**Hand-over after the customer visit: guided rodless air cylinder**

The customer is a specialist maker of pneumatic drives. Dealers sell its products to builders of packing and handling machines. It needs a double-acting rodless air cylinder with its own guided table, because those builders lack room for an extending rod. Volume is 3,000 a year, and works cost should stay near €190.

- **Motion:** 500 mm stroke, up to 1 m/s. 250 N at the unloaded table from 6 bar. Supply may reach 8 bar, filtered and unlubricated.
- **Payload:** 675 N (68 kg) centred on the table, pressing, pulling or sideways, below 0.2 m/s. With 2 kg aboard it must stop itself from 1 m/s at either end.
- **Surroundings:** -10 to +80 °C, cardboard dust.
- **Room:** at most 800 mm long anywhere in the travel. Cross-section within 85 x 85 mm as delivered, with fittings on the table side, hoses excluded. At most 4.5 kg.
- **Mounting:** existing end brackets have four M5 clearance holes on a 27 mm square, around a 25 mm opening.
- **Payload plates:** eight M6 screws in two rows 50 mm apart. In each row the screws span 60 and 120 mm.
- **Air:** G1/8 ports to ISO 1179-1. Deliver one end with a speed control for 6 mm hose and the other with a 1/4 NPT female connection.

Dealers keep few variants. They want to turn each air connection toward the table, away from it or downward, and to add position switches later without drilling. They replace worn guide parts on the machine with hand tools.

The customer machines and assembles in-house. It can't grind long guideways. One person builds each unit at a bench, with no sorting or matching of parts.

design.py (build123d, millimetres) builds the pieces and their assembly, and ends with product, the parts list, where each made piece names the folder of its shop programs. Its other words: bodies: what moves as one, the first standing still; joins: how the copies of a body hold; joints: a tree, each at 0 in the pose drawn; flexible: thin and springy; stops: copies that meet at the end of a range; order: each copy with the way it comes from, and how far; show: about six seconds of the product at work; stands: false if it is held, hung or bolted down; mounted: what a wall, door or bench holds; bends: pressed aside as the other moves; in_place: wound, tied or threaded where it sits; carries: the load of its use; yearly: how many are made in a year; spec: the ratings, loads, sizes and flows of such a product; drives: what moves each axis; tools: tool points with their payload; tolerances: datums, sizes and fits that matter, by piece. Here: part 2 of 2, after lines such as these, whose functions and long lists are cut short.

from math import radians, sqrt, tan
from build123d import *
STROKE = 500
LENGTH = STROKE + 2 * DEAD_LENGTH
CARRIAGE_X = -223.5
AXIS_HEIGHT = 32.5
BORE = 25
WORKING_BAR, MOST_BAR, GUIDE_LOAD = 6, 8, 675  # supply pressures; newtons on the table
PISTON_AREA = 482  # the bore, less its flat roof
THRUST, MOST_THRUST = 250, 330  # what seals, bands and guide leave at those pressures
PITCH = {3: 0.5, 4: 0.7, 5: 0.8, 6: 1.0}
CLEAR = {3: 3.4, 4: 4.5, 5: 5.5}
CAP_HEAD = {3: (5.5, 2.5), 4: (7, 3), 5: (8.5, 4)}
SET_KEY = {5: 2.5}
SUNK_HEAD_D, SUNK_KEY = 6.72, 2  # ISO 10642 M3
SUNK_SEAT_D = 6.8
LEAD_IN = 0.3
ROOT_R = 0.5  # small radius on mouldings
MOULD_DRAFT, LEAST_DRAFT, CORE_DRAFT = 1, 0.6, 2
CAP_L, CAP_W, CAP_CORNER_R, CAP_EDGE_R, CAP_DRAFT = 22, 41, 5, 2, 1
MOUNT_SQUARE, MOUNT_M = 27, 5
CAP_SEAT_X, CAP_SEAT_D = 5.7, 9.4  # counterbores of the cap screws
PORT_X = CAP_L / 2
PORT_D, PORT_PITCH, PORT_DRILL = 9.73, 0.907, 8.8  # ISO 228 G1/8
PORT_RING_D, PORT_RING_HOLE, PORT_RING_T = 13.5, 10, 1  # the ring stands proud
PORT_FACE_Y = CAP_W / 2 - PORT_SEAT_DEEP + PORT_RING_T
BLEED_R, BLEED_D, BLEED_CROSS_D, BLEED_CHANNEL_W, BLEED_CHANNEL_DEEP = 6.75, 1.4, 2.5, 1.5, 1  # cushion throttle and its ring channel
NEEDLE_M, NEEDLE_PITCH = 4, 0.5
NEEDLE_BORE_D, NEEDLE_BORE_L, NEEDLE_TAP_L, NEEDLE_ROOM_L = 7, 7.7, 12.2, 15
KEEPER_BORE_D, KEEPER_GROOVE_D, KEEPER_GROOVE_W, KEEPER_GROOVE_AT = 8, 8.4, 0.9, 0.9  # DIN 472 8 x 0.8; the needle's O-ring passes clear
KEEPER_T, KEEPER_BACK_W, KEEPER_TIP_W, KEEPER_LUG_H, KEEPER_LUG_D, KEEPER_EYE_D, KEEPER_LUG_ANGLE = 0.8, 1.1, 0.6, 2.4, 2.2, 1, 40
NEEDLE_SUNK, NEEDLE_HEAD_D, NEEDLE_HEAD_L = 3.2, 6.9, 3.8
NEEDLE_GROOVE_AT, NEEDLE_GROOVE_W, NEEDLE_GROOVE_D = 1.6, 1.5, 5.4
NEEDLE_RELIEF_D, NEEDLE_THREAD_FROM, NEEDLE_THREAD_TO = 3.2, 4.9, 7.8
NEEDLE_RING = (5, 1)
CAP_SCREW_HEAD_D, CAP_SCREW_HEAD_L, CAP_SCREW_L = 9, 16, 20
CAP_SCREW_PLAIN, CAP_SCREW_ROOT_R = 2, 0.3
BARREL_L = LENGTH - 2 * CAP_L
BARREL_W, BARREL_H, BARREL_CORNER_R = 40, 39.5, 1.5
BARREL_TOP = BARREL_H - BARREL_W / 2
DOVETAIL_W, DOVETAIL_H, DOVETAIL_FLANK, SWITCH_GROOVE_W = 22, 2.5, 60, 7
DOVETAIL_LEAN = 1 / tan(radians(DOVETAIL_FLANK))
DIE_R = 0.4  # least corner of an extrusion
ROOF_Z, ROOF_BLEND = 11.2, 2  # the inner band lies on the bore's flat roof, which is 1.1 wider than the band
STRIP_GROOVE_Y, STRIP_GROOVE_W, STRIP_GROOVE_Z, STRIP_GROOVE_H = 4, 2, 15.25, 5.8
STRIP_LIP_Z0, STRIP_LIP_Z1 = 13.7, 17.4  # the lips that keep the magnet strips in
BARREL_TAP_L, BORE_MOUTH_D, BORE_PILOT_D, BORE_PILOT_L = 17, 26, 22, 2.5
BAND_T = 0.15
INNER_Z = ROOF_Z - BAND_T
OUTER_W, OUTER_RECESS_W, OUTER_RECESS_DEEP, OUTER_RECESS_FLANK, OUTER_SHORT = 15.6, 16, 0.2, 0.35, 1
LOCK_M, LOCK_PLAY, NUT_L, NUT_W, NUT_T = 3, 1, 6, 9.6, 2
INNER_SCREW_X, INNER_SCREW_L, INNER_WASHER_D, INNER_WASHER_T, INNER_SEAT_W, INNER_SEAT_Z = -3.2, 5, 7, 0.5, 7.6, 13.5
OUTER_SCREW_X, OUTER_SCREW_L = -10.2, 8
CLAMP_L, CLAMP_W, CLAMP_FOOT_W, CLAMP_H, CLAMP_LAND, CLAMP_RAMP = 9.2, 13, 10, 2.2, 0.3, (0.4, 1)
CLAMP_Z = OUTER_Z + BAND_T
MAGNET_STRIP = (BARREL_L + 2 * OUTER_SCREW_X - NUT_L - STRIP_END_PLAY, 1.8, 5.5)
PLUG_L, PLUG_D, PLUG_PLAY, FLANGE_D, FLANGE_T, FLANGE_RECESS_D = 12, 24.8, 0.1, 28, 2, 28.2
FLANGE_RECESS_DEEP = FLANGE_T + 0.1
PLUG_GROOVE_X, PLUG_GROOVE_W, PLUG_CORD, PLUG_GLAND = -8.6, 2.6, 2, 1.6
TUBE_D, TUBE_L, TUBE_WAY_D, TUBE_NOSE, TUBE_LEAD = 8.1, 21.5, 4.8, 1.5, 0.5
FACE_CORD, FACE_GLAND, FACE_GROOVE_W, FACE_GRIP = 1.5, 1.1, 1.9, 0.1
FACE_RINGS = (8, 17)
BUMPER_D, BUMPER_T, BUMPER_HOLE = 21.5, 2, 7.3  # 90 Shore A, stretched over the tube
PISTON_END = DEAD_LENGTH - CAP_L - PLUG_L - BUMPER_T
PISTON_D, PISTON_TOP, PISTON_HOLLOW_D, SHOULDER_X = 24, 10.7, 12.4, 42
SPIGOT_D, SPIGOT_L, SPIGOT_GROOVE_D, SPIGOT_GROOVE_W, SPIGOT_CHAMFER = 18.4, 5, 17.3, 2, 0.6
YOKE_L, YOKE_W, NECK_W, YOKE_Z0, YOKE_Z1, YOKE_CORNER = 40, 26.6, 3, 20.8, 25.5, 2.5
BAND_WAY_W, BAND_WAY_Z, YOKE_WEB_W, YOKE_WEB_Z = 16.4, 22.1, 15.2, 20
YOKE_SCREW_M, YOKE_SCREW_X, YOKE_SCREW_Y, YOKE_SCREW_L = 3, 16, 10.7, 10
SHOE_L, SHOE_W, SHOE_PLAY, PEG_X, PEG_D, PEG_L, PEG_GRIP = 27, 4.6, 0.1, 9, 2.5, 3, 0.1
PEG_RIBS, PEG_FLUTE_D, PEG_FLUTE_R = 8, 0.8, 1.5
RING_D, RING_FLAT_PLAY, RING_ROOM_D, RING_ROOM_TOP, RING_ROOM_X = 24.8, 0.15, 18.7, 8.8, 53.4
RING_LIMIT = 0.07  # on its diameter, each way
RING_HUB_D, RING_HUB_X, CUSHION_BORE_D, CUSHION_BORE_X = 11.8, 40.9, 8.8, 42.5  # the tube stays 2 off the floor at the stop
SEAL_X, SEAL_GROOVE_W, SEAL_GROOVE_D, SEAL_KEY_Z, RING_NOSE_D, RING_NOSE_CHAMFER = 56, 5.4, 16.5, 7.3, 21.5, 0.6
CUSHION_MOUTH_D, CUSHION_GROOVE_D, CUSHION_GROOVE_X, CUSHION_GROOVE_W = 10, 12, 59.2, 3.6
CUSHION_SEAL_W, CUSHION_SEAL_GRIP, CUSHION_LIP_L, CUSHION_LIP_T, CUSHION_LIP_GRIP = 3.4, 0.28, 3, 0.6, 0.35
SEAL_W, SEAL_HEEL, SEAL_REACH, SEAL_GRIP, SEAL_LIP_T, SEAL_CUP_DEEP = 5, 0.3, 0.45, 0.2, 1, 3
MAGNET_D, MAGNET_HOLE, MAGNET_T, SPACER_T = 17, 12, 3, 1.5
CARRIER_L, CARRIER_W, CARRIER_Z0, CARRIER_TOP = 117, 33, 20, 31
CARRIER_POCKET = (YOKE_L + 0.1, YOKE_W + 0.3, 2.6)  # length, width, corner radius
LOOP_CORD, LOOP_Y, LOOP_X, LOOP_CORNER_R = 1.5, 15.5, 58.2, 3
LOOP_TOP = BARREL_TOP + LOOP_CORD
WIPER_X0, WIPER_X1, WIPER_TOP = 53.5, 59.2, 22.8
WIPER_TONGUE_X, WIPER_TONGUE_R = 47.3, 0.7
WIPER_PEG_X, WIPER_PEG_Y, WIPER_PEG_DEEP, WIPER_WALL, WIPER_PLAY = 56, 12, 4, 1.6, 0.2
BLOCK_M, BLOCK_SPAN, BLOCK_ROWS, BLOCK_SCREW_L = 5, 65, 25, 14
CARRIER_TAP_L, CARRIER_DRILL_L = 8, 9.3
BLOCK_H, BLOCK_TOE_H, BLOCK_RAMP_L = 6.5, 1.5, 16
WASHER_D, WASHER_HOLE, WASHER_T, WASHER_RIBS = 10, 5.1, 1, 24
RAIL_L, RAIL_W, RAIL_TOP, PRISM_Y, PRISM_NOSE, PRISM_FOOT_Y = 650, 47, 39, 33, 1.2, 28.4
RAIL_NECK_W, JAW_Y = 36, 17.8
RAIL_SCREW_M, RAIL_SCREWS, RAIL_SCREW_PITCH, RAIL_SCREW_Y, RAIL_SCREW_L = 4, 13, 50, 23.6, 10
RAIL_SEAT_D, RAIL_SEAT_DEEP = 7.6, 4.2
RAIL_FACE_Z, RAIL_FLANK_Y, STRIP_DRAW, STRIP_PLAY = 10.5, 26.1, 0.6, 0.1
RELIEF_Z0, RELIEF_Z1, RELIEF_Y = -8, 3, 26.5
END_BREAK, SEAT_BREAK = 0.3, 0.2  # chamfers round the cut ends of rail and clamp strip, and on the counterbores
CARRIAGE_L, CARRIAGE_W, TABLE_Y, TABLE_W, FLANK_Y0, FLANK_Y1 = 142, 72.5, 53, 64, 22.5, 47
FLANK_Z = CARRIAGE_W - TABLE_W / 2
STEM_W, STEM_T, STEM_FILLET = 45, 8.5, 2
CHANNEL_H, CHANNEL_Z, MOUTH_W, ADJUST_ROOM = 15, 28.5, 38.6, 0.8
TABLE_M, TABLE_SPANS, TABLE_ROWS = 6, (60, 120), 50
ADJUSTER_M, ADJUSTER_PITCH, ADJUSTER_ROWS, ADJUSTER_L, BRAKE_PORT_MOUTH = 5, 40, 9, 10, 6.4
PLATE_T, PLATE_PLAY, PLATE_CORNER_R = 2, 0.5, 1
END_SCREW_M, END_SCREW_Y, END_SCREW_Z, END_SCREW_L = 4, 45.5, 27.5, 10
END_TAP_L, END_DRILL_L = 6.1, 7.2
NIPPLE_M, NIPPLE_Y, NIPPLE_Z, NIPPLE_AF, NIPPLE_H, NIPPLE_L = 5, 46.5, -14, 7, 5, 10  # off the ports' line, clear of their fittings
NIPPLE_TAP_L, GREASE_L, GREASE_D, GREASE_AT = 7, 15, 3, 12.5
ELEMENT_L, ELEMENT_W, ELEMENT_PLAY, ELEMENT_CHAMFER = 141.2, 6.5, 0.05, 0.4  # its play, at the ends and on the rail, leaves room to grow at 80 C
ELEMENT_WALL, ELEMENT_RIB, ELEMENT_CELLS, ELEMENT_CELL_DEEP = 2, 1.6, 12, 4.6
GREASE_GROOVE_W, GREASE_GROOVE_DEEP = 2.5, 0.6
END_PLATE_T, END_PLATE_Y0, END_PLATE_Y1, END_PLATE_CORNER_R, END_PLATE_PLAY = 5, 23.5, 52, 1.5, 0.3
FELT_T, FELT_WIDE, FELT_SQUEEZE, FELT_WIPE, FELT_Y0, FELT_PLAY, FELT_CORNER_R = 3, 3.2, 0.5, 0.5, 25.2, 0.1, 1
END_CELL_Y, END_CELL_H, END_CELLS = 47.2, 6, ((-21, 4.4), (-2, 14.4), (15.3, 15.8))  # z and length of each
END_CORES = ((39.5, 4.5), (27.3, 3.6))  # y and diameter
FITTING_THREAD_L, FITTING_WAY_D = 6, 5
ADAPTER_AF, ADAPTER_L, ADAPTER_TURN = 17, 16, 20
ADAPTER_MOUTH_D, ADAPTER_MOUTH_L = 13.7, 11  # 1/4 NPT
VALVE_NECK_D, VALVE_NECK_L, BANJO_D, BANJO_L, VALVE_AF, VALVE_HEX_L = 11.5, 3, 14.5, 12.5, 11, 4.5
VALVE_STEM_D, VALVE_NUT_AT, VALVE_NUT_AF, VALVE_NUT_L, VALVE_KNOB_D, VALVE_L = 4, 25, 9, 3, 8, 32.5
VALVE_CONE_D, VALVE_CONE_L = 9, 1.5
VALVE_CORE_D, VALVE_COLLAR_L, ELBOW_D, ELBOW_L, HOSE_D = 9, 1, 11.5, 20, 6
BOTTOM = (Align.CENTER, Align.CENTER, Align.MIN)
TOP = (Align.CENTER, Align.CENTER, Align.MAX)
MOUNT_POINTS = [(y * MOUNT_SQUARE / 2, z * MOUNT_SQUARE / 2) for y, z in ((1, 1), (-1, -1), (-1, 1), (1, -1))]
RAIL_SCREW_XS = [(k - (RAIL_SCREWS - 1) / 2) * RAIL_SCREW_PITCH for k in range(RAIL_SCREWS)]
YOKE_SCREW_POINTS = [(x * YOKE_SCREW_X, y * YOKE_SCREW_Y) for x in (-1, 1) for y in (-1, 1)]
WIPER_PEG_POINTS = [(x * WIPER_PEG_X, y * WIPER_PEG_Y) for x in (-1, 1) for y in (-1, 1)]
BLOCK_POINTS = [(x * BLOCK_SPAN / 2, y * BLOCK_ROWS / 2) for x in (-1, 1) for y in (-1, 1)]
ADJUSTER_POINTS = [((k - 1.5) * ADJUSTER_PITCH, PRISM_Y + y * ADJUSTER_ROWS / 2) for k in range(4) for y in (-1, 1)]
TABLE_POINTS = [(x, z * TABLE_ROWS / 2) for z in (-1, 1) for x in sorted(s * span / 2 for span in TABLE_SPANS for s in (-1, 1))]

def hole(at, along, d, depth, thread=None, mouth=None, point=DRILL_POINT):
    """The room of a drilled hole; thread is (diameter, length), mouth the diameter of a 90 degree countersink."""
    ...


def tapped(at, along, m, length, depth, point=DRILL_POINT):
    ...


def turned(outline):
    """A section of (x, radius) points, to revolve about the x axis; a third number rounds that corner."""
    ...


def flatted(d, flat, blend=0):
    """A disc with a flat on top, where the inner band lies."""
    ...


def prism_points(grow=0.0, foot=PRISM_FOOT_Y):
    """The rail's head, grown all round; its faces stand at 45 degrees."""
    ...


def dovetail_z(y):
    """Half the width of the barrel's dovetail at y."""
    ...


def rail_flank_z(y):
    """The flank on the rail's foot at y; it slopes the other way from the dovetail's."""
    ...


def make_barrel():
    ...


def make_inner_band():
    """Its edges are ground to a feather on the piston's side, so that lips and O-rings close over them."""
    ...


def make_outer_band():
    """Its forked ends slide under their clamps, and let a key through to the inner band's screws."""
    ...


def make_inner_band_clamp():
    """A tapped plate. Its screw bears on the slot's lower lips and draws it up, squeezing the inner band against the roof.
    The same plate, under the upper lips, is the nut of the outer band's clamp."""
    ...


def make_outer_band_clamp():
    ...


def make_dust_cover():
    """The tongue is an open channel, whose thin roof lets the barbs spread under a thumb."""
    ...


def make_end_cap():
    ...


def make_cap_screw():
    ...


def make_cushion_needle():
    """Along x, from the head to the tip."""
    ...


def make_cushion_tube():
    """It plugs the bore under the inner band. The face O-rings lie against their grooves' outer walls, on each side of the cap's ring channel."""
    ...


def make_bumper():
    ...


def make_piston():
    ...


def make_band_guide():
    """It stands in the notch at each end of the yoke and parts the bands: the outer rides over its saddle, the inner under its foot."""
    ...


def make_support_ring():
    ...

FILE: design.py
def make_piston_seal():
    """A U-cup along z, heel at z = 0; its lips are drawn free. The flat in its hole keeps its outer flat under the inner band."""
    def outline(z, out):
        return Plane.XY.offset(z) * flatted(BORE + 2 * out, INNER_Z + out, ROOF_BLEND + out)

    def root(z, out):
        return Plane.XY.offset(z) * flatted(SEAL_GROOVE_D + 2 * out, SEAL_KEY_Z + out)

    outer = [outline(0, -SEAL_HEEL), outline(SEAL_W, SEAL_REACH)]
    cup = [outline(SEAL_W - SEAL_CUP_DEEP, -SEAL_HEEL - SEAL_LIP_T), outline(SEAL_W, SEAL_REACH - SEAL_LIP_T)]
    inner_lip = [root(0, SEAL_LIP_T + SEAL_GRIP), root(SEAL_W, SEAL_LIP_T - SEAL_GRIP)]
    opening = [root(0, 0), root(SEAL_W, -SEAL_GRIP)]
    with BuildPart() as seal:
        loft(outer, ruled=True)
        loft(cup, ruled=True, mode=Mode.SUBTRACT)
        loft(inner_lip, ruled=True)
        loft(opening, ruled=True, mode=Mode.SUBTRACT)
    return seal.part


def ribbed_peg():
    """Its ribs crush in a reamed hole. They hold a piece for assembly; in use the barrel keeps it in."""
    with BuildPart() as peg:
        Cylinder((PEG_D + PEG_GRIP) / 2, PEG_L, align=BOTTOM)
        chamfer(peg.edges().group_by(Axis.Z)[-1], LEAD_IN)
        with PolarLocations(PEG_FLUTE_R, PEG_RIBS):
            Cylinder(PEG_FLUTE_D / 2, PEG_L, align=BOTTOM, mode=Mode.SUBTRACT)
    return peg.part


SHOE_T = YOKE_Z0 - BARREL_TOP - SHOE_PLAY


def make_slide_shoe():
    peg = ribbed_peg()
    with BuildPart() as shoe:
        with BuildSketch():
            RectangleRounded(SHOE_L, SHOE_W, 2 * ROOT_R)
        extrude(amount=-SHOE_T)
        chamfer(shoe.faces().sort_by(Axis.Z)[0].edges(), LEAD_IN)
        with GridLocations(2 * PEG_X, 0, 2, 1):
            add(peg)
    return shoe.part


def carrier_section():
    with BuildSketch() as section:
        with Locations((0, CARRIER_TOP)):
            Rectangle(CARRIER_W, CARRIER_TOP - LOOP_TOP, align=(Align.CENTER, Align.MAX))
            Rectangle(2 * LOOP_Y - LOOP_CORD, CARRIER_TOP - CARRIER_Z0, align=(Align.CENTER, Align.MAX))  # the wiper O-ring's rebate
        Rectangle(BAND_WAY_W, 2 * YOKE_Z1, mode=Mode.SUBTRACT)
        fillet(section.vertices(), DIE_R)
    return section.sketch


def make_carrier():
    section = carrier_section()
    pocket_l, pocket_w, pocket_r = CARRIER_POCKET
    with BuildPart() as carrier:
        extrude(Plane.YZ * section, CARRIER_L / 2, dir=(1, 0, 0), both=True)
        with BuildSketch(Plane.XY.offset(CARRIER_Z0)):  # the yoke pushes on this pocket's ends
            RectangleRounded(*CARRIER_POCKET)
        extrude(amount=YOKE_Z1 - CARRIER_Z0, mode=Mode.SUBTRACT)
        with BuildSketch(Plane.XY.offset(CARRIER_Z0)):  # its lead-in
            RectangleRounded(pocket_l + 2 * LEAD_IN, pocket_w + 2 * LEAD_IN, pocket_r + LEAD_IN)
        extrude(amount=LEAD_IN, taper=45, mode=Mode.SUBTRACT)
        with Locations(((CARRIER_L + 2 * WIPER_X0) / 4, 0, WIPER_TOP), (-(CARRIER_L + 2 * WIPER_X0) / 4, 0, WIPER_TOP)):
            Box(CARRIER_L / 2 - WIPER_X0, CARRIER_W, WIPER_TOP, align=TOP, mode=Mode.SUBTRACT)
        with Locations(*[(x, y, CARRIER_TOP) for x, y in YOKE_SCREW_POINTS]):
            CounterSinkHole(CLEAR[YOKE_SCREW_M] / 2, SUNK_SEAT_D / 2, CARRIER_TOP - YOKE_Z1, 90)
        add([tapped((x, y, CARRIER_TOP), (0, 0, -1), BLOCK_M, CARRIER_TAP_L, CARRIER_DRILL_L, 180) for x, y in BLOCK_POINTS], mode=Mode.SUBTRACT)
        add([hole((x, y, WIPER_TOP), (0, 0, 1), PEG_D, WIPER_PEG_DEEP) for x, y in WIPER_PEG_POINTS], mode=Mode.SUBTRACT)
    return carrier.part


def make_band_wiper():
    """Its tongue rides on the outer band where that is still in the air. It stays 0.5 off the barrel, so the support rings take the piston's tilt.
    Its pegs are pushed into the carrier, and the wiper O-ring, which lays the band down, runs round its heel."""
    heel_x, heel_w = LOOP_X - LOOP_CORD / 2, 2 * LOOP_Y - LOOP_CORD
    peg = ribbed_peg()
    with BuildPart() as wiper:
        for z0, z1, x1, width, corner in ((LOOP_TOP, WIPER_TOP, WIPER_X1, CARRIER_W, 2 * ROOT_R),
                                          (CARRIER_Z0, LOOP_TOP, heel_x, heel_w, LOOP_CORNER_R - LOOP_CORD / 2),
                                          (WIPER_TOP, YOKE_Z1 - WIPER_PLAY, WIPER_X0 + WIPER_PLAY + WIPER_WALL, BAND_WAY_W - 2 * WIPER_PLAY, ROOT_R)):
            with BuildSketch(Plane.XY.offset(z0)) as plan:
                with Locations((x1, 0)):
                    Rectangle(x1 - WIPER_X0 - WIPER_PLAY, width, align=(Align.MAX, Align.CENTER))
                fillet(plan.vertices().group_by(Axis.X)[-1], corner)
            extrude(amount=z1 - z0)
        with BuildSketch(Plane.XZ) as tongue:
            with Locations((WIPER_TONGUE_X, CARRIER_Z0)):
                Rectangle(heel_x - WIPER_TONGUE_X, LOOP_TOP - CARRIER_Z0, align=Align.MIN)
            fillet(tongue.vertices().sort_by_distance((WIPER_TONGUE_X, CARRIER_Z0, 0))[0], WIPER_TONGUE_R)
        extrude(amount=(OUTER_W - WIPER_PLAY) / 2, both=True)
        with Locations((WIPER_PEG_X, 0, WIPER_TOP)), GridLocations(0, 2 * WIPER_PEG_Y, 1, 2):
            add(peg)
    return wiper.part


def block_section():
    """(x, z) from the carrier's middle."""
    toe, top = CARRIER_L / 2, CARRIER_TOP + BLOCK_H
    with BuildSketch() as section:
        Polygon((STEM_W / 2, CARRIER_TOP), (toe, CARRIER_TOP), (toe, CARRIER_TOP + BLOCK_TOE_H), (toe - BLOCK_RAMP_L, top), (STEM_W / 2, top), align=None)
        fillet(section.vertices(), DIE_R)
    return section.sketch


def make_drive_block():
    section = block_section()
    with BuildPart() as block:
        extrude(Plane.XZ * section, CARRIER_W / 2, dir=(0, 1, 0), both=True)
        with Locations(*[(x, y, CARRIER_TOP + BLOCK_H) for x, y in BLOCK_POINTS if x > 0]):
            Hole(CLEAR[BLOCK_M] / 2)
    return block.part


# Guide
def rail_outline():
    head, base, neck = prism_points(), BARREL_W / 2, -RAIL_NECK_W / 2
    foot = [(PRISM_FOOT_Y, rail_flank_z(PRISM_FOOT_Y)), (RAIL_FLANK_Y, RAIL_FACE_Z), (base, RAIL_FACE_Z),
            (base, RELIEF_Z1), (RELIEF_Y, RELIEF_Z1), (RELIEF_Y, RELIEF_Z0), (base, RELIEF_Z0),
            (base, -dovetail_z(base)), (JAW_Y, -dovetail_z(JAW_Y)), (JAW_Y, neck), (PRISM_FOOT_Y, neck)]
    return [*head[:4], *foot, *head[4:]]


def rail_section():
    with BuildSketch() as section:
        Polygon(*rail_outline(), align=None)
        fillet(section.vertices(), DIE_R)
    return section.sketch


def make_rail():
    section = rail_section()
    with BuildPart() as rail:
        extrude(Plane.YZ * section, RAIL_L / 2, dir=(1, 0, 0), both=True)
        chamfer(rail.faces().filter_by(Axis.X).edges(), END_BREAK)
        with Locations(*[(x, RAIL_SCREW_Y, RAIL_FACE_Z) for x in RAIL_SCREW_XS]):
            CounterSinkHole(RAIL_SCREW_M / 2, RAIL_SCREW_M / 2 + LEAD_IN, RAIL_FACE_Z - RELIEF_Z1, 90)
    return rail.part


def strip_outline():
    """The strip straddles the flanks of dovetail and rail, so that its screws wedge the two together."""
    top, face, under = PRISM_FOOT_Y - STRIP_PLAY, RAIL_NECK_W / 2, RAIL_FACE_Z + STRIP_DRAW
    root = BARREL_W / 2 + (under - DOVETAIL_W / 2) / DOVETAIL_LEAN
    return [(JAW_Y, face), (JAW_Y, dovetail_z(JAW_Y)), (root, under), (RAIL_FLANK_Y - STRIP_DRAW / DOVETAIL_LEAN, under), (top, rail_flank_z(top)), (top, face)]


def strip_section():
    with BuildSketch() as section:
        Polygon(*strip_outline(), align=None)
        fillet(section.vertices(), DIE_R)
    return section.sketch


def make_clamp_strip():
    section = strip_section()
    with BuildPart() as strip:
        extrude(Plane.YZ * section, RAIL_L / 2, dir=(1, 0, 0), both=True)
        chamfer(strip.faces().filter_by(Axis.X).edges(), END_BREAK)
        with Locations(*[(x, RAIL_SCREW_Y, RAIL_NECK_W / 2) for x in RAIL_SCREW_XS]):
            CounterBoreHole(CLEAR[RAIL_SCREW_M] / 2, RAIL_SEAT_D / 2, RAIL_SEAT_DEEP)
        chamfer(strip.edges().filter_by(GeomType.CIRCLE).group_by(Axis.Z)[-1], SEAT_BREAK)
    return strip.part


CHANNEL_TOP = CHANNEL_Z + PLATE_T + ADJUST_ROOM
CHANNEL_ROOF = PRISM_Y + CHANNEL_H / 2


def carriage_section():
    table, mouth, lip, stem_end, stem_z = TABLE_W / 2, MOUTH_W / 2, PRISM_Y - CHANNEL_H / 2, -CARRIER_W / 2, FLANK_Z - STEM_T
    with BuildSketch() as section:
        Polygon((TABLE_Y, -table), (TABLE_Y, table), (FLANK_Y1, FLANK_Z), (stem_end, FLANK_Z), (stem_end, stem_z), (FLANK_Y0, stem_z),
                (FLANK_Y0, mouth), (lip, mouth), (lip, CHANNEL_TOP), (CHANNEL_ROOF, CHANNEL_TOP), (CHANNEL_ROOF, -CHANNEL_Z),
                (lip, -CHANNEL_Z), (lip, -mouth), (FLANK_Y0, -mouth), (FLANK_Y0, -table), align=None)
        fillet(section.vertices(), DIE_R)
    return section.sketch


def make_carriage():
    section = carriage_section()
    with BuildPart() as carriage:
        extrude(Plane.YZ * section, CARRIAGE_L / 2, dir=(1, 0, 0), both=True)
        with BuildSketch():  # the flange is cut back to the stem
            with Locations((STEM_W / 2, FLANK_Y0)):
                RectangleRounded(CARRIAGE_L, CARRIAGE_W, STEM_FILLET, align=(Align.MIN, Align.MAX))
            mirror(about=Plane.YZ)
        extrude(amount=FLANK_Z, mode=Mode.SUBTRACT)
        with Locations(*[(x, y, FLANK_Z) for x, y in ADJUSTER_POINTS]):
            CounterSinkHole(ADJUSTER_M / 2, ADJUSTER_M / 2 + LEAD_IN, FLANK_Z - CHANNEL_TOP, 90)
        with Locations((0, PRISM_Y, FLANK_Z)):  # the port of the brake that isn't fitted
            CounterSinkHole(ADJUSTER_M / 2, BRAKE_PORT_MOUTH / 2, FLANK_Z - CHANNEL_TOP, 90)
        add([hole((x, TABLE_Y, z), (0, -1, 0), TABLE_M, TABLE_Y - CHANNEL_ROOF, mouth=TABLE_M + 2 * LEAD_IN) for x, z in TABLE_POINTS], mode=Mode.SUBTRACT)
        for end in (1, -1):
            x, inward = end * CARRIAGE_L / 2, (-end, 0, 0)
            add([tapped((x, END_SCREW_Y, z), inward, END_SCREW_M, END_TAP_L, END_DRILL_L, 180) for z in (END_SCREW_Z, -END_SCREW_Z)], mode=Mode.SUBTRACT)
            add(tapped((x, NIPPLE_Y, end * NIPPLE_Z), inward, NIPPLE_M, NIPPLE_TAP_L, GREASE_L), mode=Mode.SUBTRACT)
            add(hole((x - end * GREASE_AT, CHANNEL_ROOF, end * NIPPLE_Z), (0, 1, 0), GREASE_D, NIPPLE_Y - CHANNEL_ROOF), mode=Mode.SUBTRACT)
    return carriage.part


def make_slide_element():
    """One for each face of the prisms. Its back lies at z = 0, and the prism's middle at y = 0.
    The 45 degree face wedges it into a corner of the channel, so that the adjusters set the play both ways."""
    depth, middle = CHANNEL_Z - MOUTH_W / 2, (CHANNEL_H - ELEMENT_W) / 2
    apex = RAIL_W / 2 + PRISM_NOSE / 2 + ELEMENT_PLAY * sqrt(2) - CHANNEL_Z
    cell_l = (ELEMENT_L - 2 * ELEMENT_WALL - (ELEMENT_CELLS - 1) * ELEMENT_RIB) / ELEMENT_CELLS
    sliding_face = Plane((0, 0, apex), x_dir=(1, 0, 0), z_dir=(0, 1, 1))
    with BuildPart() as element:
        with BuildSketch():
            with Locations((0, middle)):
                RectangleRounded(ELEMENT_L, ELEMENT_W, ROOT_R)
        extrude(amount=-depth, taper=LEAST_DRAFT)
        chamfer(element.faces().sort_by(Axis.Z)[-1].edges(), ELEMENT_CHAMFER)
        with BuildSketch():
            with Locations((0, middle)), GridLocations(cell_l + ELEMENT_RIB, 0, ELEMENT_CELLS, 1):
                RectangleRounded(cell_l, ELEMENT_W - 2 * ELEMENT_WALL, ELEMENT_RIB / 2)
        extrude(amount=-ELEMENT_CELL_DEEP, taper=MOULD_DRAFT, mode=Mode.SUBTRACT)
        split(bisect_by=sliding_face, keep=Keep.TOP)
        with BuildSketch(sliding_face):  # grease crosses to the inner faces by these grooves
            with GridLocations(CARRIAGE_L / 2 - GREASE_AT, 0, 3, 1):
                Rectangle(GREASE_GROOVE_W, 2 * CHANNEL_H)
        extrude(amount=GREASE_GROOVE_DEEP, mode=Mode.SUBTRACT)
    return element.part


def make_pressure_plate():
    with BuildPart() as plate:
        with BuildSketch():
            RectangleRounded(CARRIAGE_L - PLATE_PLAY, CHANNEL_H - PLATE_PLAY, PLATE_CORNER_R)
        extrude(amount=PLATE_T)
    return plate.part


def rail_window(grow):
    """The opening of a wiper round the rail, open toward the barrel."""
    with BuildSketch() as window:
        Polygon(*prism_points(grow, PRISM_FOOT_Y - END_PLATE_PLAY), align=None)
        Rectangle(2 * PRISM_Y, RAIL_NECK_W + 4 * END_PLATE_PLAY)
    return window.sketch


def felt_section():
    window = rail_window(-FELT_WIPE)
    with BuildSketch() as felt:
        Polygon(*prism_points(FELT_WIDE, FELT_Y0), align=None)
        fillet(felt.vertices(), FELT_CORNER_R)
        add(window, mode=Mode.SUBTRACT)
    return felt.sketch


def make_felt():
    section = felt_section()
    with BuildPart() as felt:
        extrude(section, FELT_T, dir=(0, 0, 1))
    return felt.part


def felt_pocket():
    with BuildSketch() as pocket:
        Polygon(*prism_points(FELT_WIDE + FELT_PLAY, FELT_Y0 - FELT_PLAY), align=None)
        fillet(pocket.vertices(), FELT_CORNER_R)
    return pocket.sketch


def make_wiper_plate():
    """Along x, from the carriage's end face."""
    window, pocket = rail_window(END_PLATE_PLAY), felt_pocket()
    with BuildPart() as plate:
        with BuildSketch(Plane.YZ):
            with Locations((END_PLATE_Y0, 0)):
                RectangleRounded(END_PLATE_Y1 - END_PLATE_Y0, TABLE_W, END_PLATE_CORNER_R, align=(Align.MIN, Align.CENTER))
        extrude(amount=END_PLATE_T, taper=MOULD_DRAFT)
        fillet(plate.faces().sort_by(Axis.X)[-1].edges(), ROOT_R)
        with BuildSketch(Plane.YZ):
            add(pocket)
            for z, length in END_CELLS:
                with Locations((END_CELL_Y, z)):
                    RectangleRounded(END_CELL_H, length, 2 * ROOT_R)
            for y, d in END_CORES:
                with Locations((y, END_SCREW_Z), (y, -END_SCREW_Z)):
                    Circle(d / 2)
        extrude(amount=FELT_T - FELT_SQUEEZE, mode=Mode.SUBTRACT)
        extrude(Plane.YZ * window, END_PLATE_T, dir=(1, 0, 0), mode=Mode.SUBTRACT)
        with BuildSketch(Plane.YZ):
            with Locations((END_SCREW_Y, END_SCREW_Z), (END_SCREW_Y, -END_SCREW_Z)):
                Circle(CLEAR[END_SCREW_M] / 2)
            with Locations((NIPPLE_Y, NIPPLE_Z)):
                Circle(CLEAR[NIPPLE_M] / 2)
        extrude(amount=END_PLATE_T, taper=LEAST_DRAFT, mode=Mode.SUBTRACT)
    return plate.part


# Bought pieces
def hex_socket(key, top, deep):
    with BuildPart() as socket:
        with BuildSketch(Plane.XY.offset(top)):
            RegularPolygon(key / 2, 6, major_radius=False)
        extrude(amount=-deep)
    return socket.part


def make_socket_screw(m, length):
    """ISO 4762."""
    head_d, key = CAP_HEAD[m]
    with BuildPart() as screw:
        Cylinder(head_d / 2, m, align=BOTTOM)
        Cylinder(m / 2, length, align=TOP)
        chamfer(screw.edges().group_by(Axis.Z)[-1] + screw.edges().group_by(Axis.Z)[0], m / 10)
        add(hex_socket(key, m, 0.55 * m), mode=Mode.SUBTRACT)
    return screw.part


def make_sunk_screw(m, length):
    """ISO 10642."""
    with BuildPart() as screw:
        Cone(m / 2, SUNK_HEAD_D / 2, (SUNK_HEAD_D - m) / 2, align=TOP)
        Cylinder(m / 2, length, align=TOP)
        chamfer(screw.edges().group_by(Axis.Z)[0], m / 10)
        add(hex_socket(SUNK_KEY, 0, 0.44 * m), mode=Mode.SUBTRACT)
    return screw.part


def make_set_screw(m, length):
    """ISO 4026."""
    with BuildPart() as screw:
        Cylinder(m / 2, length, align=TOP)
        chamfer(screw.edges().group_by(Axis.Z)[0], 0.12 * m)
        add(hex_socket(SET_KEY[m], 0, 0.78 * m), mode=Mode.SUBTRACT)
    return screw.part


def make_inner_band_screw():
    """ISO 10644: a socket screw with a captive washer."""
    plain = make_socket_screw(LOCK_M, INNER_SCREW_L)
    with BuildPart() as screw:
        with Locations((0, 0, INNER_WASHER_T)):
            add(plain)
        Cylinder(INNER_WASHER_D / 2, INNER_WASHER_T, align=BOTTOM)
    return screw.part


def make_needle_retaining_ring():
    """DIN 472, as it sits in its groove. Its back and both lugs stand over the needle's head."""
    lugs = PolarLocations((KEEPER_GROOVE_D + KEEPER_LUG_D) / 2 - KEEPER_LUG_H, 2, 90 - KEEPER_LUG_ANGLE, 2 * KEEPER_LUG_ANGLE, endpoint=True)
    gap = KEEPER_GROOVE_D * tan(radians(KEEPER_LUG_ANGLE))
    with BuildPart() as ring:
        with BuildSketch():
            Circle(KEEPER_GROOVE_D / 2)
            with Locations((0, (KEEPER_BACK_W - KEEPER_TIP_W) / 2)):
                Circle((KEEPER_GROOVE_D - KEEPER_BACK_W - KEEPER_TIP_W) / 2, mode=Mode.SUBTRACT)
            Polygon((0, 0), (gap, KEEPER_GROOVE_D), (-gap, KEEPER_GROOVE_D), align=None, mode=Mode.SUBTRACT)
            with lugs:
                Circle(KEEPER_LUG_D / 2)
                Circle(KEEPER_EYE_D / 2, mode=Mode.SUBTRACT)
        extrude(amount=KEEPER_T / 2, both=True)
    return ring.part


def make_plain_ring(d, hole_d, thick):
    with BuildPart() as ring:
        Cylinder(d / 2, thick, align=BOTTOM)
        Hole(hole_d / 2)
    return ring.part


def make_lock_washer():
    with BuildPart() as washer:
        Cylinder(WASHER_D / 2, WASHER_T, align=BOTTOM)
        with Locations((0, 0, WASHER_T)), PolarLocations(WASHER_D / 2, WASHER_RIBS):
            Box(1.2, 0.4, 0.4, mode=Mode.SUBTRACT)
        Hole(WASHER_HOLE / 2)
    return washer.part


def make_o_ring(bore, cord):
    with BuildPart() as ring:
        Torus((bore + cord) / 2, cord / 2)
    return ring.part


def laid_ring(seat, cord):
    """An O-ring as it lies round a seat that isn't round."""
    path = seat.face().outer_wire()
    with BuildPart() as ring:
        with BuildSketch(Plane(path @ 0, z_dir=path % 0)):
            Circle(cord / 2)
        sweep(path=path)
    return ring.part


def make_tube_o_ring():
    return laid_ring(flatted(BORE - PLUG_GLAND, ROOF_Z - (PLUG_GLAND + BAND_T) / 2, PLUG_CORD), PLUG_CORD)


def make_wiper_o_ring():
    with BuildSketch() as seat:
        RectangleRounded(2 * LOOP_X, 2 * LOOP_Y, LOOP_CORNER_R)
    return laid_ring(seat.sketch, LOOP_CORD)


def make_cushion_seal():
    """Along x; its lip points at the end cap and lifts to let air in."""
    width, outer = CUSHION_SEAL_W, CUSHION_GROOVE_D / 2 + CUSHION_SEAL_GRIP
    lip = TUBE_D / 2 - CUSHION_LIP_GRIP
    section = turned([(0, CUSHION_BORE_D / 2), (0, outer), (width, outer), (width, outer - SEAL_LIP_T), (width / 2, outer - SEAL_LIP_T),
                      (CUSHION_LIP_L, lip + CUSHION_LIP_T), (CUSHION_LIP_L, lip)])
    with BuildPart() as seal:
        revolve(section.faces(), Axis.X)
    return seal.part


def make_magnet_strip():
    with BuildPart() as strip:
        Box(*MAGNET_STRIP)
    return strip.part


def hexagon_bar(af, z0, length):
    """A hexagon with turned-off corners, as on nuts and fittings."""
    with BuildPart() as bar:
        with Locations((0, 0, z0)):
            Cylinder(af / sqrt(3), length, align=BOTTOM)
        chamfer(bar.edges().filter_by(GeomType.CIRCLE), af / 16)
        with BuildSketch(Plane.XY.offset(z0)):
            RegularPolygon(af / 2, 6, major_radius=False)
        extrude(amount=length, mode=Mode.INTERSECT)
    return bar.part


def make_grease_nipple():
    head = hexagon_bar(NIPPLE_AF, 0, NIPPLE_H - 2)
    with BuildPart() as nipple:
        add(head)
        Cone(NIPPLE_AF / 2 - 0.2, NIPPLE_M / 2, NIPPLE_H, align=BOTTOM)
        Cylinder(NIPPLE_M / 2, NIPPLE_L, align=TOP)
        add(hole((0, 0, NIPPLE_H), (0, 0, -1), 1.5, NIPPLE_H + NIPPLE_L, mouth=4), mode=Mode.SUBTRACT)
    return nipple.part


def make_adapter():
    body = hexagon_bar(ADAPTER_AF, 0, ADAPTER_L)
    with BuildPart() as adapter:
        add(body)
        Cylinder(PORT_D / 2, FITTING_THREAD_L, align=TOP)
        Hole(FITTING_WAY_D / 2)
        add(hole((0, 0, ADAPTER_L), (0, 0, -1), ADAPTER_MOUTH_D, ADAPTER_MOUTH_L), mode=Mode.SUBTRACT)
    return adapter.part


ELBOW_Z = VALVE_NECK_L + BANJO_L / 2


def make_flow_control():
    hex_z = VALVE_NECK_L + BANJO_L
    hexagons = [hexagon_bar(VALVE_AF, hex_z, VALVE_HEX_L), hexagon_bar(VALVE_NUT_AF, VALVE_NUT_AT, VALVE_NUT_L)]
    with BuildPart() as valve:
        with Locations((0, 0, VALVE_L)):
            Cylinder(VALVE_KNOB_D / 2, VALVE_L - VALVE_NUT_AT - VALVE_NUT_L, align=TOP)
        chamfer(valve.edges().group_by(Axis.Z)[-1], 0.5)
        with Locations((0, 0, VALVE_L)), PolarLocations(VALVE_KNOB_D / 2, 16):
            Cylinder(0.3, VALVE_L - VALVE_NUT_AT - VALVE_NUT_L, align=TOP, mode=Mode.SUBTRACT)
        add(hexagons)
        with Locations((0, 0, hex_z + VALVE_HEX_L)):
            Cone(VALVE_CONE_D / 2, VALVE_STEM_D / 2, VALVE_CONE_L, align=BOTTOM)
        for d, length in ((PORT_RING_D, VALVE_COLLAR_L), (VALVE_NECK_D, VALVE_NECK_L), (VALVE_CORE_D, hex_z), (VALVE_STEM_D, VALVE_NUT_AT)):
            Cylinder(d / 2, length, align=BOTTOM)
        Cylinder(PORT_D / 2, FITTING_THREAD_L, align=TOP)
        add(hole((0, 0, -FITTING_THREAD_L), (0, 0, 1), FITTING_WAY_D, FITTING_THREAD_L + ELBOW_Z + 2), mode=Mode.SUBTRACT)
        add(hole((0, 0, ELBOW_Z), (0, 1, 0), VALVE_STEM_D, VALVE_CORE_D), mode=Mode.SUBTRACT)
    return valve.part

def make_flow_control_elbow():
    outlet = Plane((0, 0, ELBOW_Z), z_dir=(0, 1, 0))
    with BuildPart() as elbow:
        with Locations((0, 0, VALVE_NECK_L)):
            Cylinder(BANJO_D / 2, BANJO_L, align=BOTTOM)
        fillet(elbow.edges().filter_by(GeomType.CIRCLE), 1.5)
        with Locations(outlet):
            Cylinder(ELBOW_D / 2, ELBOW_L - 2.5, align=BOTTOM)
            Cylinder(HOSE_D / 2 + 1, ELBOW_L, align=BOTTOM)
            with Locations((0, 0, ELBOW_L)):
                Cylinder(ELBOW_D / 2 - 0.5, 1.2, align=TOP)
        Hole(VALVE_CORE_D / 2)
        add(hole((0, ELBOW_L, ELBOW_Z), (0, -1, 0), HOSE_D, ELBOW_L - BANJO_D / 2), mode=Mode.SUBTRACT)
        add(hole((0, 0, ELBOW_Z), (0, 1, 0), VALVE_STEM_D, ELBOW_L), mode=Mode.SUBTRACT)
    return elbow.part


if __name__ == "__main__":
    frame = Pos(0, 0, AXIS_HEIGHT)
    slide = frame * Pos(CARRIAGE_X, 0, 0)
    halves = [Rot(0, 0, 180), Rot(0, 0, 0)]  # left, right
    flips = [Rot(0, 180, 0), Rot(0, 0, 0)]  # the same, keeping +y
    ends = [frame * half * Pos(BARREL_L / 2, 0, 0) for half in halves]
    caps = [frame * flip * Pos(BARREL_L / 2, 0, 0) for flip in flips]
    pistons = [slide * half for half in halves]
    faces = [slide * flip * Pos(CARRIAGE_L / 2, 0, 0) for flip in flips]
    z_to_x = Plane.YZ.location
    ports = [frame * Pos(end * (BARREL_L / 2 + PORT_X), PORT_FACE_Y, 0) * Rot(-90, 0, 0) for end in (-1, 1)]
    needles = [cap * Pos(CAP_L - NEEDLE_SUNK, -BLEED_R, 0) * Rot(0, 0, 180) for cap in caps]
    stack_x = (SHOULDER_X + SPIGOT_L + RING_ROOM_X - MAGNET_T) / 2 - SPACER_T

    magnet_strip, inner_clamp, outer_clamp, dust_cover = make_magnet_strip(), make_inner_band_clamp(), make_outer_band_clamp(), make_dust_cover()
    inner_screw, clamp_screw, keeper, band_guide = make_inner_band_screw(), make_sunk_screw(LOCK_M, OUTER_SCREW_L), make_needle_retaining_ring(), make_band_guide()
    end_cap, cap_screw, needle, cushion_tube, bumper = make_end_cap(), make_cap_screw(), make_cushion_needle(), make_cushion_tube(), make_bumper()
    needle_ring, tube_ring, port_ring = make_o_ring(*NEEDLE_RING), make_tube_o_ring(), make_plain_ring(PORT_RING_D, PORT_RING_HOLE, PORT_RING_T)
    small_ring, large_ring = (make_o_ring(d, FACE_CORD) for d in FACE_RINGS)
    support_ring, piston_seal, cushion_seal, shoe, band_wiper = make_support_ring(), make_piston_seal(), make_cushion_seal(), make_slide_shoe(), make_band_wiper()
    yoke_screw, drive_block = make_sunk_screw(YOKE_SCREW_M, YOKE_SCREW_L), make_drive_block()
    block_screw, washer = make_socket_screw(BLOCK_M, BLOCK_SCREW_L), make_lock_washer()
    rail_screw, plate_screw = make_socket_screw(RAIL_SCREW_M, RAIL_SCREW_L), make_socket_screw(END_SCREW_M, END_SCREW_L)
    element, adjuster, felt, wiper_plate, nipple = make_slide_element(), make_set_screw(ADJUSTER_M, ADJUSTER_L), make_felt(), make_wiper_plate(), make_grease_nipple()

    assembly = Compound(children=[
        frame * make_barrel(),  # Barrel-1
        *[frame * Pos(0, y, STRIP_GROOVE_Z) * magnet_strip for y in (-STRIP_GROOVE_Y, STRIP_GROOVE_Y)],  # Magnet strip
        frame * make_inner_band(),  # Inner band-1
        frame * make_outer_band(),  # Outer band-1
        *[end * Pos(INNER_SCREW_X, 0, INNER_Z - NUT_T) * inner_clamp for end in ends],  # Inner band clamp
        *[end * Pos(INNER_SCREW_X, 0, INNER_SEAT_Z) * inner_screw for end in ends],  # Inner band screw
        *[end * Pos(OUTER_SCREW_X, 0, STRIP_LIP_Z1 - NUT_T) * inner_clamp for end in ends],  # Outer band nut
        *[end * Pos(OUTER_SCREW_X, 0, CLAMP_Z) * outer_clamp for end in ends],  # Outer band clamp
        *[end * Pos(OUTER_SCREW_X, 0, CLAMP_Z + CLAMP_H - (SUNK_SEAT_D - SUNK_HEAD_D) / 2) * clamp_screw for end in ends],  # Band clamp screw
        *[end * dust_cover for end in ends],  # Dust cover
        *[end * cushion_tube for end in ends],  # Cushion tube
        *[end * Pos(-PLUG_L - BUMPER_T, 0, 0) * z_to_x * bumper for end in ends],  # Bumper
        *[end * Pos(PLUG_GROOVE_X, 0, 0) * z_to_x * tube_ring for end in ends],  # Tube O-ring
        *[end * Pos((FLANGE_T - FACE_GLAND + FLANGE_RECESS_DEEP) / 2, 0, 0) * z_to_x * small_ring for end in ends],  # Small face O-ring
        *[end * Pos((FLANGE_T - FACE_GLAND + FLANGE_RECESS_DEEP) / 2, 0, 0) * z_to_x * large_ring for end in ends],  # Large face O-ring
        *[cap * end_cap for cap in caps],  # End cap
        *[cap * Pos(CAP_SEAT_X, y, z) * z_to_x * cap_screw for cap in caps for y, z in MOUNT_POINTS],  # Cap screw
        *[place * needle for place in needles],  # Cushion needle
        *[place * Pos(NEEDLE_GROOVE_AT + NEEDLE_GROOVE_W / 2, 0, 0) * z_to_x * needle_ring for place in needles],  # Needle O-ring
        *[cap * Pos(CAP_L - KEEPER_GROOVE_AT - KEEPER_T / 2, -BLEED_R, 0) * z_to_x * keeper for cap in caps],  # Needle retaining ring
        *[port * Pos(0, 0, -PORT_RING_T) * port_ring for port in ports],  # Port sealing ring
        ports[0] * make_flow_control(),  # Flow control-1
        ports[0] * make_flow_control_elbow(),  # Flow control elbow-1
        ports[1] * Rot(0, 0, -ADAPTER_TURN) * make_adapter(),  # Port adapter-1
        frame * make_rail(),  # Rail-1
        frame * make_clamp_strip(),  # Clamp strip-1
        *[frame * Pos(x, RAIL_SCREW_Y, RAIL_NECK_W / 2 - RAIL_SEAT_DEEP) * rail_screw for x in RAIL_SCREW_XS],  # Rail screw
        slide * make_piston(),  # Piston-1
        *[place * band_guide for place in pistons],  # Band guide
        *[place * support_ring for place in pistons],  # Support ring
        *[place * Pos(SEAL_X, 0, 0) * z_to_x * piston_seal for place in pistons],  # Piston seal
        *[place * Pos(CUSHION_GROOVE_X + (CUSHION_GROOVE_W - CUSHION_SEAL_W) / 2, 0, 0) * cushion_seal for place in pistons],  # Cushion seal
        slide * Pos(stack_x, 0, 0) * z_to_x * make_plain_ring(MAGNET_D, MAGNET_HOLE, SPACER_T),  # Steel spacer-1
        slide * Pos(stack_x + SPACER_T, 0, 0) * z_to_x * make_plain_ring(MAGNET_D, MAGNET_HOLE, MAGNET_T),  # Sensing magnet-1
        slide * Pos(stack_x + SPACER_T + MAGNET_T, 0, 0) * z_to_x * make_plain_ring(MAGNET_D, MAGNET_HOLE, SPACER_T),  # Aluminium spacer-1
        *[slide * Pos(0, y, YOKE_Z0) * shoe for y in (-YOKE_SCREW_Y, YOKE_SCREW_Y)],  # Slide shoe
        slide * make_carrier(),  # Carrier-1
        *[slide * Pos(x, y, CARRIER_TOP - (SUNK_SEAT_D - SUNK_HEAD_D) / 2) * yoke_screw for x, y in YOKE_SCREW_POINTS],  # Carrier screw
        *[place * band_wiper for place in pistons],  # Band wiper
        slide * Pos(0, 0, LOOP_TOP - LOOP_CORD / 2) * make_wiper_o_ring(),  # Wiper O-ring-1
        *[place * drive_block for place in pistons],  # Drive block
        *[slide * Pos(x, y, CARRIER_TOP + BLOCK_H) * washer for x, y in BLOCK_POINTS],  # Lock washer
        *[slide * Pos(x, y, CARRIER_TOP + BLOCK_H + WASHER_T) * block_screw for x, y in BLOCK_POINTS],  # Block screw
        slide * make_carriage(),  # Carriage-1
        *[slide * flip * Pos(0, PRISM_Y, CHANNEL_Z) * half * element for flip in flips for half in halves],  # Slide element
        slide * Pos(0, PRISM_Y, CHANNEL_Z) * make_pressure_plate(),  # Pressure plate-1
        *[slide * Pos(x, y, CHANNEL_Z + PLATE_T + ADJUSTER_L) * adjuster for x, y in ADJUSTER_POINTS],  # Adjuster
        *[face * Pos(-FELT_SQUEEZE / 2, 0, 0) * z_to_x * felt for face in faces],  # Felt
        *[face * wiper_plate for face in faces],  # Wiper plate
        *[face * Pos(END_PLATE_T, END_SCREW_Y, z) * z_to_x * plate_screw for face in faces for z in (END_SCREW_Z, -END_SCREW_Z)],  # Plate screw
        *[face * Pos(END_PLATE_T, NIPPLE_Y, NIPPLE_Z) * z_to_x * nipple for face in faces],  # Grease nipple
    ])


def copies(name, count):
    return [f"{name}-{k + 1}" for k in range(count)]


def made(name, material, finish, **more):
    return {name: {"folder": name.lower().replace(" ", "_"), "material": material, "finish": finish, **more}}


def thread(male, d, start, end, pitch=None):
    return {"male": male, "d": d, "pitch": pitch or PITCH[d], "from": start, "to": end}


def put(names, way, travel):
    return {"put": names, "from": way, "travel": travel}


EXTRUDED, ACETAL, NITRILE, SHEET = "aluminium 6063-T6", "acetal (POM)", "rubber NBR", "steel DC01"
PISTON_ALLOY, SCREW_STEEL = "aluminium 6061-T6", "bolt steel 23MnB4"
BAND_STEEL = "stainless steel 420"
LEFT, RIGHT, UP, DOWN, BACK = [-1, 0, 0], [1, 0, 0], [0, 0, 1], [0, 0, -1], [0, 1, 0]
SIDES = ((1, LEFT), (2, RIGHT))
STOPS = (-STROKE / 2 - CARRIAGE_X, STROKE / 2 - CARRIAGE_X)
PORT_THREAD = [thread(True, PORT_D, [0, 0, 0], [0, 0, -FITTING_THREAD_L], PORT_PITCH)]
FLOW_CONTROL = "one-way flow control valve G1/8, banjo with 6 mm push-in elbow, 10 bar"
MOVING = {"Piston": 1, "Band guide": 2, "Support ring": 2, "Piston seal": 2, "Cushion seal": 2, "Steel spacer": 1, "Sensing magnet": 1, "Aluminium spacer": 1,
          "Slide shoe": 2, "Carrier": 1, "Carrier screw": 4, "Band wiper": 2, "Wiper O-ring": 1, "Drive block": 2, "Lock washer": 4, "Block screw": 4,
          "Carriage": 1, "Slide element": 4, "Pressure plate": 1, "Adjuster": 8, "Felt": 2, "Wiper plate": 2, "Plate screw": 4, "Grease nipple": 2}

# Supply: compressed air to 8 bar at either G1/8 port, from a valve outside. Port, cap and cushion tube lead to the piston.
# The unit has no electrics: no cable, board, switch or brake is fitted.
product = {
    "name": "Rodless air cylinder 25 x 500 with plain-bearing guide",
    "yearly": 3000,
    "pieces": {
        **made("Barrel", EXTRUDED, "aluminium", threads=[thread(False, MOUNT_M, [s * BARREL_L / 2, y, z], [s * (BARREL_L / 2 - BARREL_TAP_L), y, z]) for s in (1, -1) for y, z in MOUNT_POINTS]),
        **made("Inner band", BAND_STEEL, "stainless steel", flexible=True),
        **made("Outer band", BAND_STEEL, "stainless steel", flexible=True),
        **made("Inner band clamp", SHEET, "zinc steel"),
        **made("Outer band nut", SHEET, "zinc steel", folder="inner_band_clamp"),
        **made("Outer band clamp", EXTRUDED, "aluminium"),
        **made("Dust cover", ACETAL, "black plastic"),
        **made("Cushion tube", ACETAL, "white plastic"),
        **made("Bumper", NITRILE, "black rubber"),
        **made("End cap", "aluminium A380", "black paint", threads=[thread(False, NEEDLE_M, [CAP_L - NEEDLE_BORE_L, -BLEED_R, 0], [CAP_L - NEEDLE_TAP_L, -BLEED_R, 0], NEEDLE_PITCH)]),
        **made("Cap screw", SCREW_STEEL, "zinc steel", threads=[thread(True, MOUNT_M, [0, 0, -CAP_SCREW_PLAIN], [0, 0, -CAP_SCREW_L])]),
        **made("Cushion needle", "brass C360", "brass", threads=[thread(True, NEEDLE_M, [NEEDLE_THREAD_FROM, 0, 0], [NEEDLE_THREAD_TO, 0, 0], NEEDLE_PITCH)]),
        **made("Rail", EXTRUDED, "aluminium"),
        **made("Clamp strip", EXTRUDED, "aluminium"),
        **made("Piston", PISTON_ALLOY, "aluminium"),
        **made("Band guide", ACETAL, "white plastic"),
        **made("Support ring", ACETAL, "white plastic"),
        **made("Piston seal", NITRILE, "black rubber"),
        **made("Slide shoe", ACETAL, "white plastic"),
        **made("Carrier", EXTRUDED, "aluminium"),
        **made("Band wiper", ACETAL, "black plastic"),
        **made("Drive block", EXTRUDED, "#1e1e20 anodised"),
        **made("Carriage", EXTRUDED, "aluminium"),
        **made("Slide element", ACETAL, "white plastic"),
        **made("Pressure plate", SHEET, "zinc steel"),
        **made("Felt", "felt", "grey felt"),
        **made("Wiper plate", ACETAL, "black plastic"),
        "Magnet strip": {"bought": "flexible anisotropic magnet strip 5.5 x 1.8, poles on its edges, cut to length", "material": "ferrite", "finish": "dark brown plastic", "grams": 22},
        "Inner band screw": {"bought": f"socket screw with captive washer ISO 10644 M{LOCK_M} x {INNER_SCREW_L}", "material": "steel", "finish": "zinc steel",
                             "threads": [thread(True, LOCK_M, [0, 0, 0], [0, 0, INNER_WASHER_T - INNER_SCREW_L])]},
        "Band clamp screw": {"bought": f"ISO10642 M{LOCK_M}x{OUTER_SCREW_L}"},
        "Needle retaining ring": {"bought": "circlip for bores DIN 472 8 x 0.8", "material": "spring steel", "finish": "steel", "flexible": True},
        "Tube O-ring": {"bought": "O-ring 21 x 2 NBR 70", "material": NITRILE, "finish": "black rubber"},
        "Small face O-ring": {"bought": f"ORING {FACE_RINGS[0]}x{FACE_CORD}", "material": NITRILE},
        "Large face O-ring": {"bought": f"ORING {FACE_RINGS[1]}x{FACE_CORD}", "material": NITRILE},
        "Needle O-ring": {"bought": f"ORING {NEEDLE_RING[0]}x{NEEDLE_RING[1]}", "material": NITRILE},
        "Wiper O-ring": {"bought": "O-ring 85 x 1.5 NBR 70", "material": NITRILE, "finish": "black rubber"},
        "Cushion seal": {"bought": "pneumatic cushion seal 8 x 12 x 3.4 NBR", "material": NITRILE, "finish": "black rubber"},
        "Port sealing ring": {"bought": "polyamide sealing ring for G1/8, 10 x 13.5 x 1", "material": "PA6", "finish": "black plastic"},
        "Flow control": {"bought": FLOW_CONTROL, "material": "brass", "finish": "nickel", "grams": 14, "threads": PORT_THREAD},
        "Flow control elbow": {"bought": FLOW_CONTROL, "material": "PBT", "finish": "black plastic", "grams": 3},
        "Port adapter": {"bought": "hexagon adapter G1/8 male to 1/4 NPT female", "material": "brass", "finish": "chrome", "grams": 19, "threads": PORT_THREAD},
        "Rail screw": {"bought": f"ISO4762 M{RAIL_SCREW_M}x{RAIL_SCREW_L}", "finish": "zinc steel"},
        "Steel spacer": {"bought": "soft iron ring DIN 7603 A 12 x 17 x 1.5", "material": "steel", "finish": "steel"},
        "Sensing magnet": {"bought": "ring magnet 17 x 12 x 3, axial, N35H", "material": "NdFeB", "finish": "nickel", "grams": 3},
        "Aluminium spacer": {"bought": "aluminium ring DIN 7603 A 12 x 17 x 1.5", "material": "aluminium", "finish": "aluminium"},
        "Carrier screw": {"bought": f"ISO10642 M{YOKE_SCREW_M}x{YOKE_SCREW_L}"},
        "Lock washer": {"bought": "ribbed contact washer NF E 25-511 Z M5, 5.1 x 10 x 1", "material": "steel", "finish": "blackened steel"},
        "Block screw": {"bought": f"ISO4762 M{BLOCK_M}x{BLOCK_SCREW_L}", "finish": "zinc steel"},
        "Adjuster": {"bought": f"flat point set screw ISO 4026 M{ADJUSTER_M} x {ADJUSTER_L}, with locking patch", "material": "steel", "finish": "steel",
                     "threads": [thread(True, ADJUSTER_M, [0, 0, 0], [0, 0, -ADJUSTER_L])]},
        "Plate screw": {"bought": f"ISO4762 M{END_SCREW_M}x{END_SCREW_L}", "finish": "zinc steel"},
        "Grease nipple": {"bought": "funnel grease nipple M5 x 10, for a pointed nozzle", "material": "steel", "finish": "zinc steel",
                          "threads": [thread(True, NIPPLE_M, [0, 0, 0], [0, 0, -NIPPLE_L])]},
    },
    "bodies": {"frame": ["Barrel-1"], "carriage": [copy for name, count in MOVING.items() for copy in copies(name, count)]},
    # Carrier, plate and band clamp screws go in with medium thread locker
    "joins": [
        *[join for k, _ in SIDES for join in (
            [f"Support ring-{k}", "Piston-1", "snap"], [f"Slide shoe-{k}", "Piston-1", "press"], [f"Band wiper-{k}", "Carrier-1", "press"],
            [f"Band guide-{k}", "Piston-1", "press"], [f"Needle retaining ring-{k}", f"End cap-{k}", "snap"],
            [f"Bumper-{k}", f"Cushion tube-{k}", "press"], [f"Dust cover-{k}", f"Outer band clamp-{k}", "snap"])],
    ],
    "joints": [{"name": "stroke", "type": "slide", "on": "frame", "moves": "carriage", "at": [CARRIAGE_X, 0, AXIS_HEIGHT], "axis": RIGHT, "range": list(STOPS)}],
    "stops": [{"joint": "stroke", "at": at, "between": [f"Support ring-{k + 1}", f"Bumper-{k + 1}"]} for k, at in enumerate(STOPS)],
    # The bands stand still and their wave runs with the piston, touching only acetal; it is drawn at one place only
    "bends": [*[["Inner band-1", name] for name in ("Piston-1", *copies("Band guide", 2), *copies("Support ring", 2))],
              *[["Outer band-1", name] for name in ("Piston-1", *copies("Band guide", 2), *copies("Band wiper", 2))]],
    "drives": [{"joint": "stroke", "by": ["Barrel-1", "Piston-1"], "rated": THRUST, "peak": MOST_THRUST, "speed": 1000}],
    # The payload is the guide's rating, lying level and below 0.2 m/s; upright, the thrust lifts 25 kg at most
    "tools": [{"on": "Carriage-1", "at": [CARRIAGE_X, TABLE_Y, AXIS_HEIGHT], "payload_kg": 68}],
    "order": [
        {"put": ["Barrel-1"]},
        put(copies("Magnet strip", 2), RIGHT, BARREL_L),  # one north edge down, one south: they hold up 40 times the inner band's weight
        {"group": "piston", "steps": [
            {"put": ["Piston-1"]},
            *[put([f"Slide shoe-{k}"], DOWN, PEG_L + 1) for k, _ in SIDES],
            put(copies("Band guide", 2), UP, 25),
            {"group": "magnet ring", "steps": [
                {"put": ["Support ring-2"]},
                *[put([name], LEFT, 20) for name in ("Aluminium spacer-1", "Sensing magnet-1", "Steel spacer-1")]]},
            put(["@magnet ring"], RIGHT, 20),
            put(["Support ring-1"], LEFT, 20),
            *[put([f"{name}-{k}"], way, 12) for k, way in SIDES for name in ("Cushion seal", "Piston seal")]]},
        put(["@piston"], LEFT, 180),
        {"put": ["Inner band-1"], "in_place": "threaded"},  # it is threaded through the piston first, and goes in with it
        *[step for k, way in SIDES for step in (
            {"group": f"tube {k}", "steps": [
                {"put": [f"Cushion tube-{k}"]},
                put([f"Tube O-ring-{k}"], [-way[0], 0, 0], 30),
                put([f"Bumper-{k}"], [-way[0], 0, 0], 25),
                put([f"Inner band clamp-{k}"], UP, 5),
                put([f"Small face O-ring-{k}", f"Large face O-ring-{k}"], way, 5)]},
            put([f"@tube {k}"], way, 45),
            put([f"Outer band nut-{k}"], way, 20),
            put([f"Inner band screw-{k}"], UP, 12),  # the band is drawn straight by its tail and clamped at 0.5 N m
            {"group": f"needle {k}", "steps": [{"put": [f"Cushion needle-{k}"]}, put([f"Needle O-ring-{k}"], way, 5)]},
            put([f"End cap-{k}"], way, 15),
            put(copies("Cap screw", 8)[4 * k - 4:4 * k], way, 40),
            put([f"@needle {k}"], way, 20),  # its O-ring is greased
            put([f"Needle retaining ring-{k}"], way, 5))],
        put(["Outer band-1"], UP, 15),
        {"group": "carrier", "steps": [
            {"put": ["Carrier-1"]},
            put(copies("Band wiper", 2), DOWN, 8),
            put(["Wiper O-ring-1"], DOWN, 5)]},
        put(["@carrier"], UP, 15),
        put(copies("Carrier screw", 4), UP, 12),
        put(copies("Outer band clamp", 2), UP, 5),
        put(copies("Band clamp screw", 2), UP, 10),
        put(copies("Dust cover", 2), UP, 6),
        put(["Rail-1"], DOWN, 50),
        put(["Clamp strip-1"], UP, 20),
        put(copies("Rail screw", RAIL_SCREWS), UP, 20),
        put(["Carriage-1"], LEFT, 220),
        put(copies("Slide element", 4), LEFT, 220),
        put(["Pressure plate-1"], LEFT, 220),
        *[step for (k, way), to_end in zip(SIDES, (60, 510)) for step in (
            put([f"Felt-{k}"], way, to_end),
            put([f"Wiper plate-{k}"], way, to_end),
            put([f"Plate screw-{2 * k - 1}", f"Plate screw-{2 * k}", f"Grease nipple-{k}"], way, 12))],
        put(copies("Adjuster", 8), UP, 12),  # run up snug at 20 C, then backed off a sixth of a turn
        put(copies("Drive block", 2), UP, 12),
        put(copies("Lock washer", 4), UP, 5),
        put(copies("Block screw", 4), UP, 16),
        put(copies("Port sealing ring", 2), BACK, 5),
        put(["Flow control-1", "Flow control elbow-1"], BACK, 25),
        put(["Port adapter-1"], BACK, 25),
    ],
    "show": [{"move": {"stroke": STOPS[0]}, "seconds": 0.5}, {"move": {"stroke": STOPS[1]}, "seconds": 1.6}, {"move": {"stroke": STOPS[0]}, "seconds": 1.6},
             {"move": {"stroke": STOPS[1]}, "seconds": 1.1}, {"move": {"stroke": 0}, "seconds": 1.2}],
    # The bore is gauged once it is slit and anodised. The support rings grow more than it does, and within these limits run free at 80 C
    "tolerances": {"Barrel": {"features": [{"at": [0, 0, -BORE / 2], "size": "H12"}]},
                   "Support ring": {"features": [{"at": [(RING_ROOM_X + SEAL_X) / 2, 0, 0], "d": RING_D, "size": [-RING_LIMIT, RING_LIMIT]}]}},
    "stands": False,
    "mounted": copies("End cap", 2),
    "carries": [{"on": ["Carriage-1"], "newtons": GUIDE_LOAD, "way": [0, -1, 0]}],
    "spec": {
        "grams": 3500,
        "size": [LENGTH, None, None],
        "mates": [["End cap-1", "G1/8"], ["End cap-2", "G1/8"], ["Carriage-1", "M6"], ["Cap screw-1", "M5"]],
        "work": [{"drive": "stroke", "by": "fluid", "out": "stroke", "travel": STROKE, "newtons": THRUST, "rated": PISTON_AREA * WORKING_BAR / 10}],
        "loads": [{"on": "Carriage-1", "newtons": GUIDE_LOAD, "way": DOWN, "at": [CARRIAGE_X, PRISM_Y, AXIS_HEIGHT + FLANK_Z]},
                  {"on": "Carriage-1", "newtons": GUIDE_LOAD, "way": BACK, "at": [CARRIAGE_X, TABLE_Y, AXIS_HEIGHT]},
                  {"joint": "stroke", "newtons": PISTON_AREA * MOST_BAR / 10}, {"in": "Barrel-1", "bar": MOST_BAR}],
        "flows": [{"of": "air", "bar": MOST_BAR, "in": [-BARREL_L / 2 - PORT_X, PORT_FACE_Y + ELBOW_Z, AXIS_HEIGHT - ELBOW_L + 2],
                   "out": [CARRIAGE_X - PISTON_END - 2, 0, AXIS_HEIGHT], "bore": 3},
                  {"of": "air", "bar": MOST_BAR, "in": [BARREL_L / 2 + PORT_X, PORT_FACE_Y + ADAPTER_L - 2, AXIS_HEIGHT],
                   "out": [CARRIAGE_X + PISTON_END + 2, 0, AXIS_HEIGHT], "bore": 3}],
    },
}
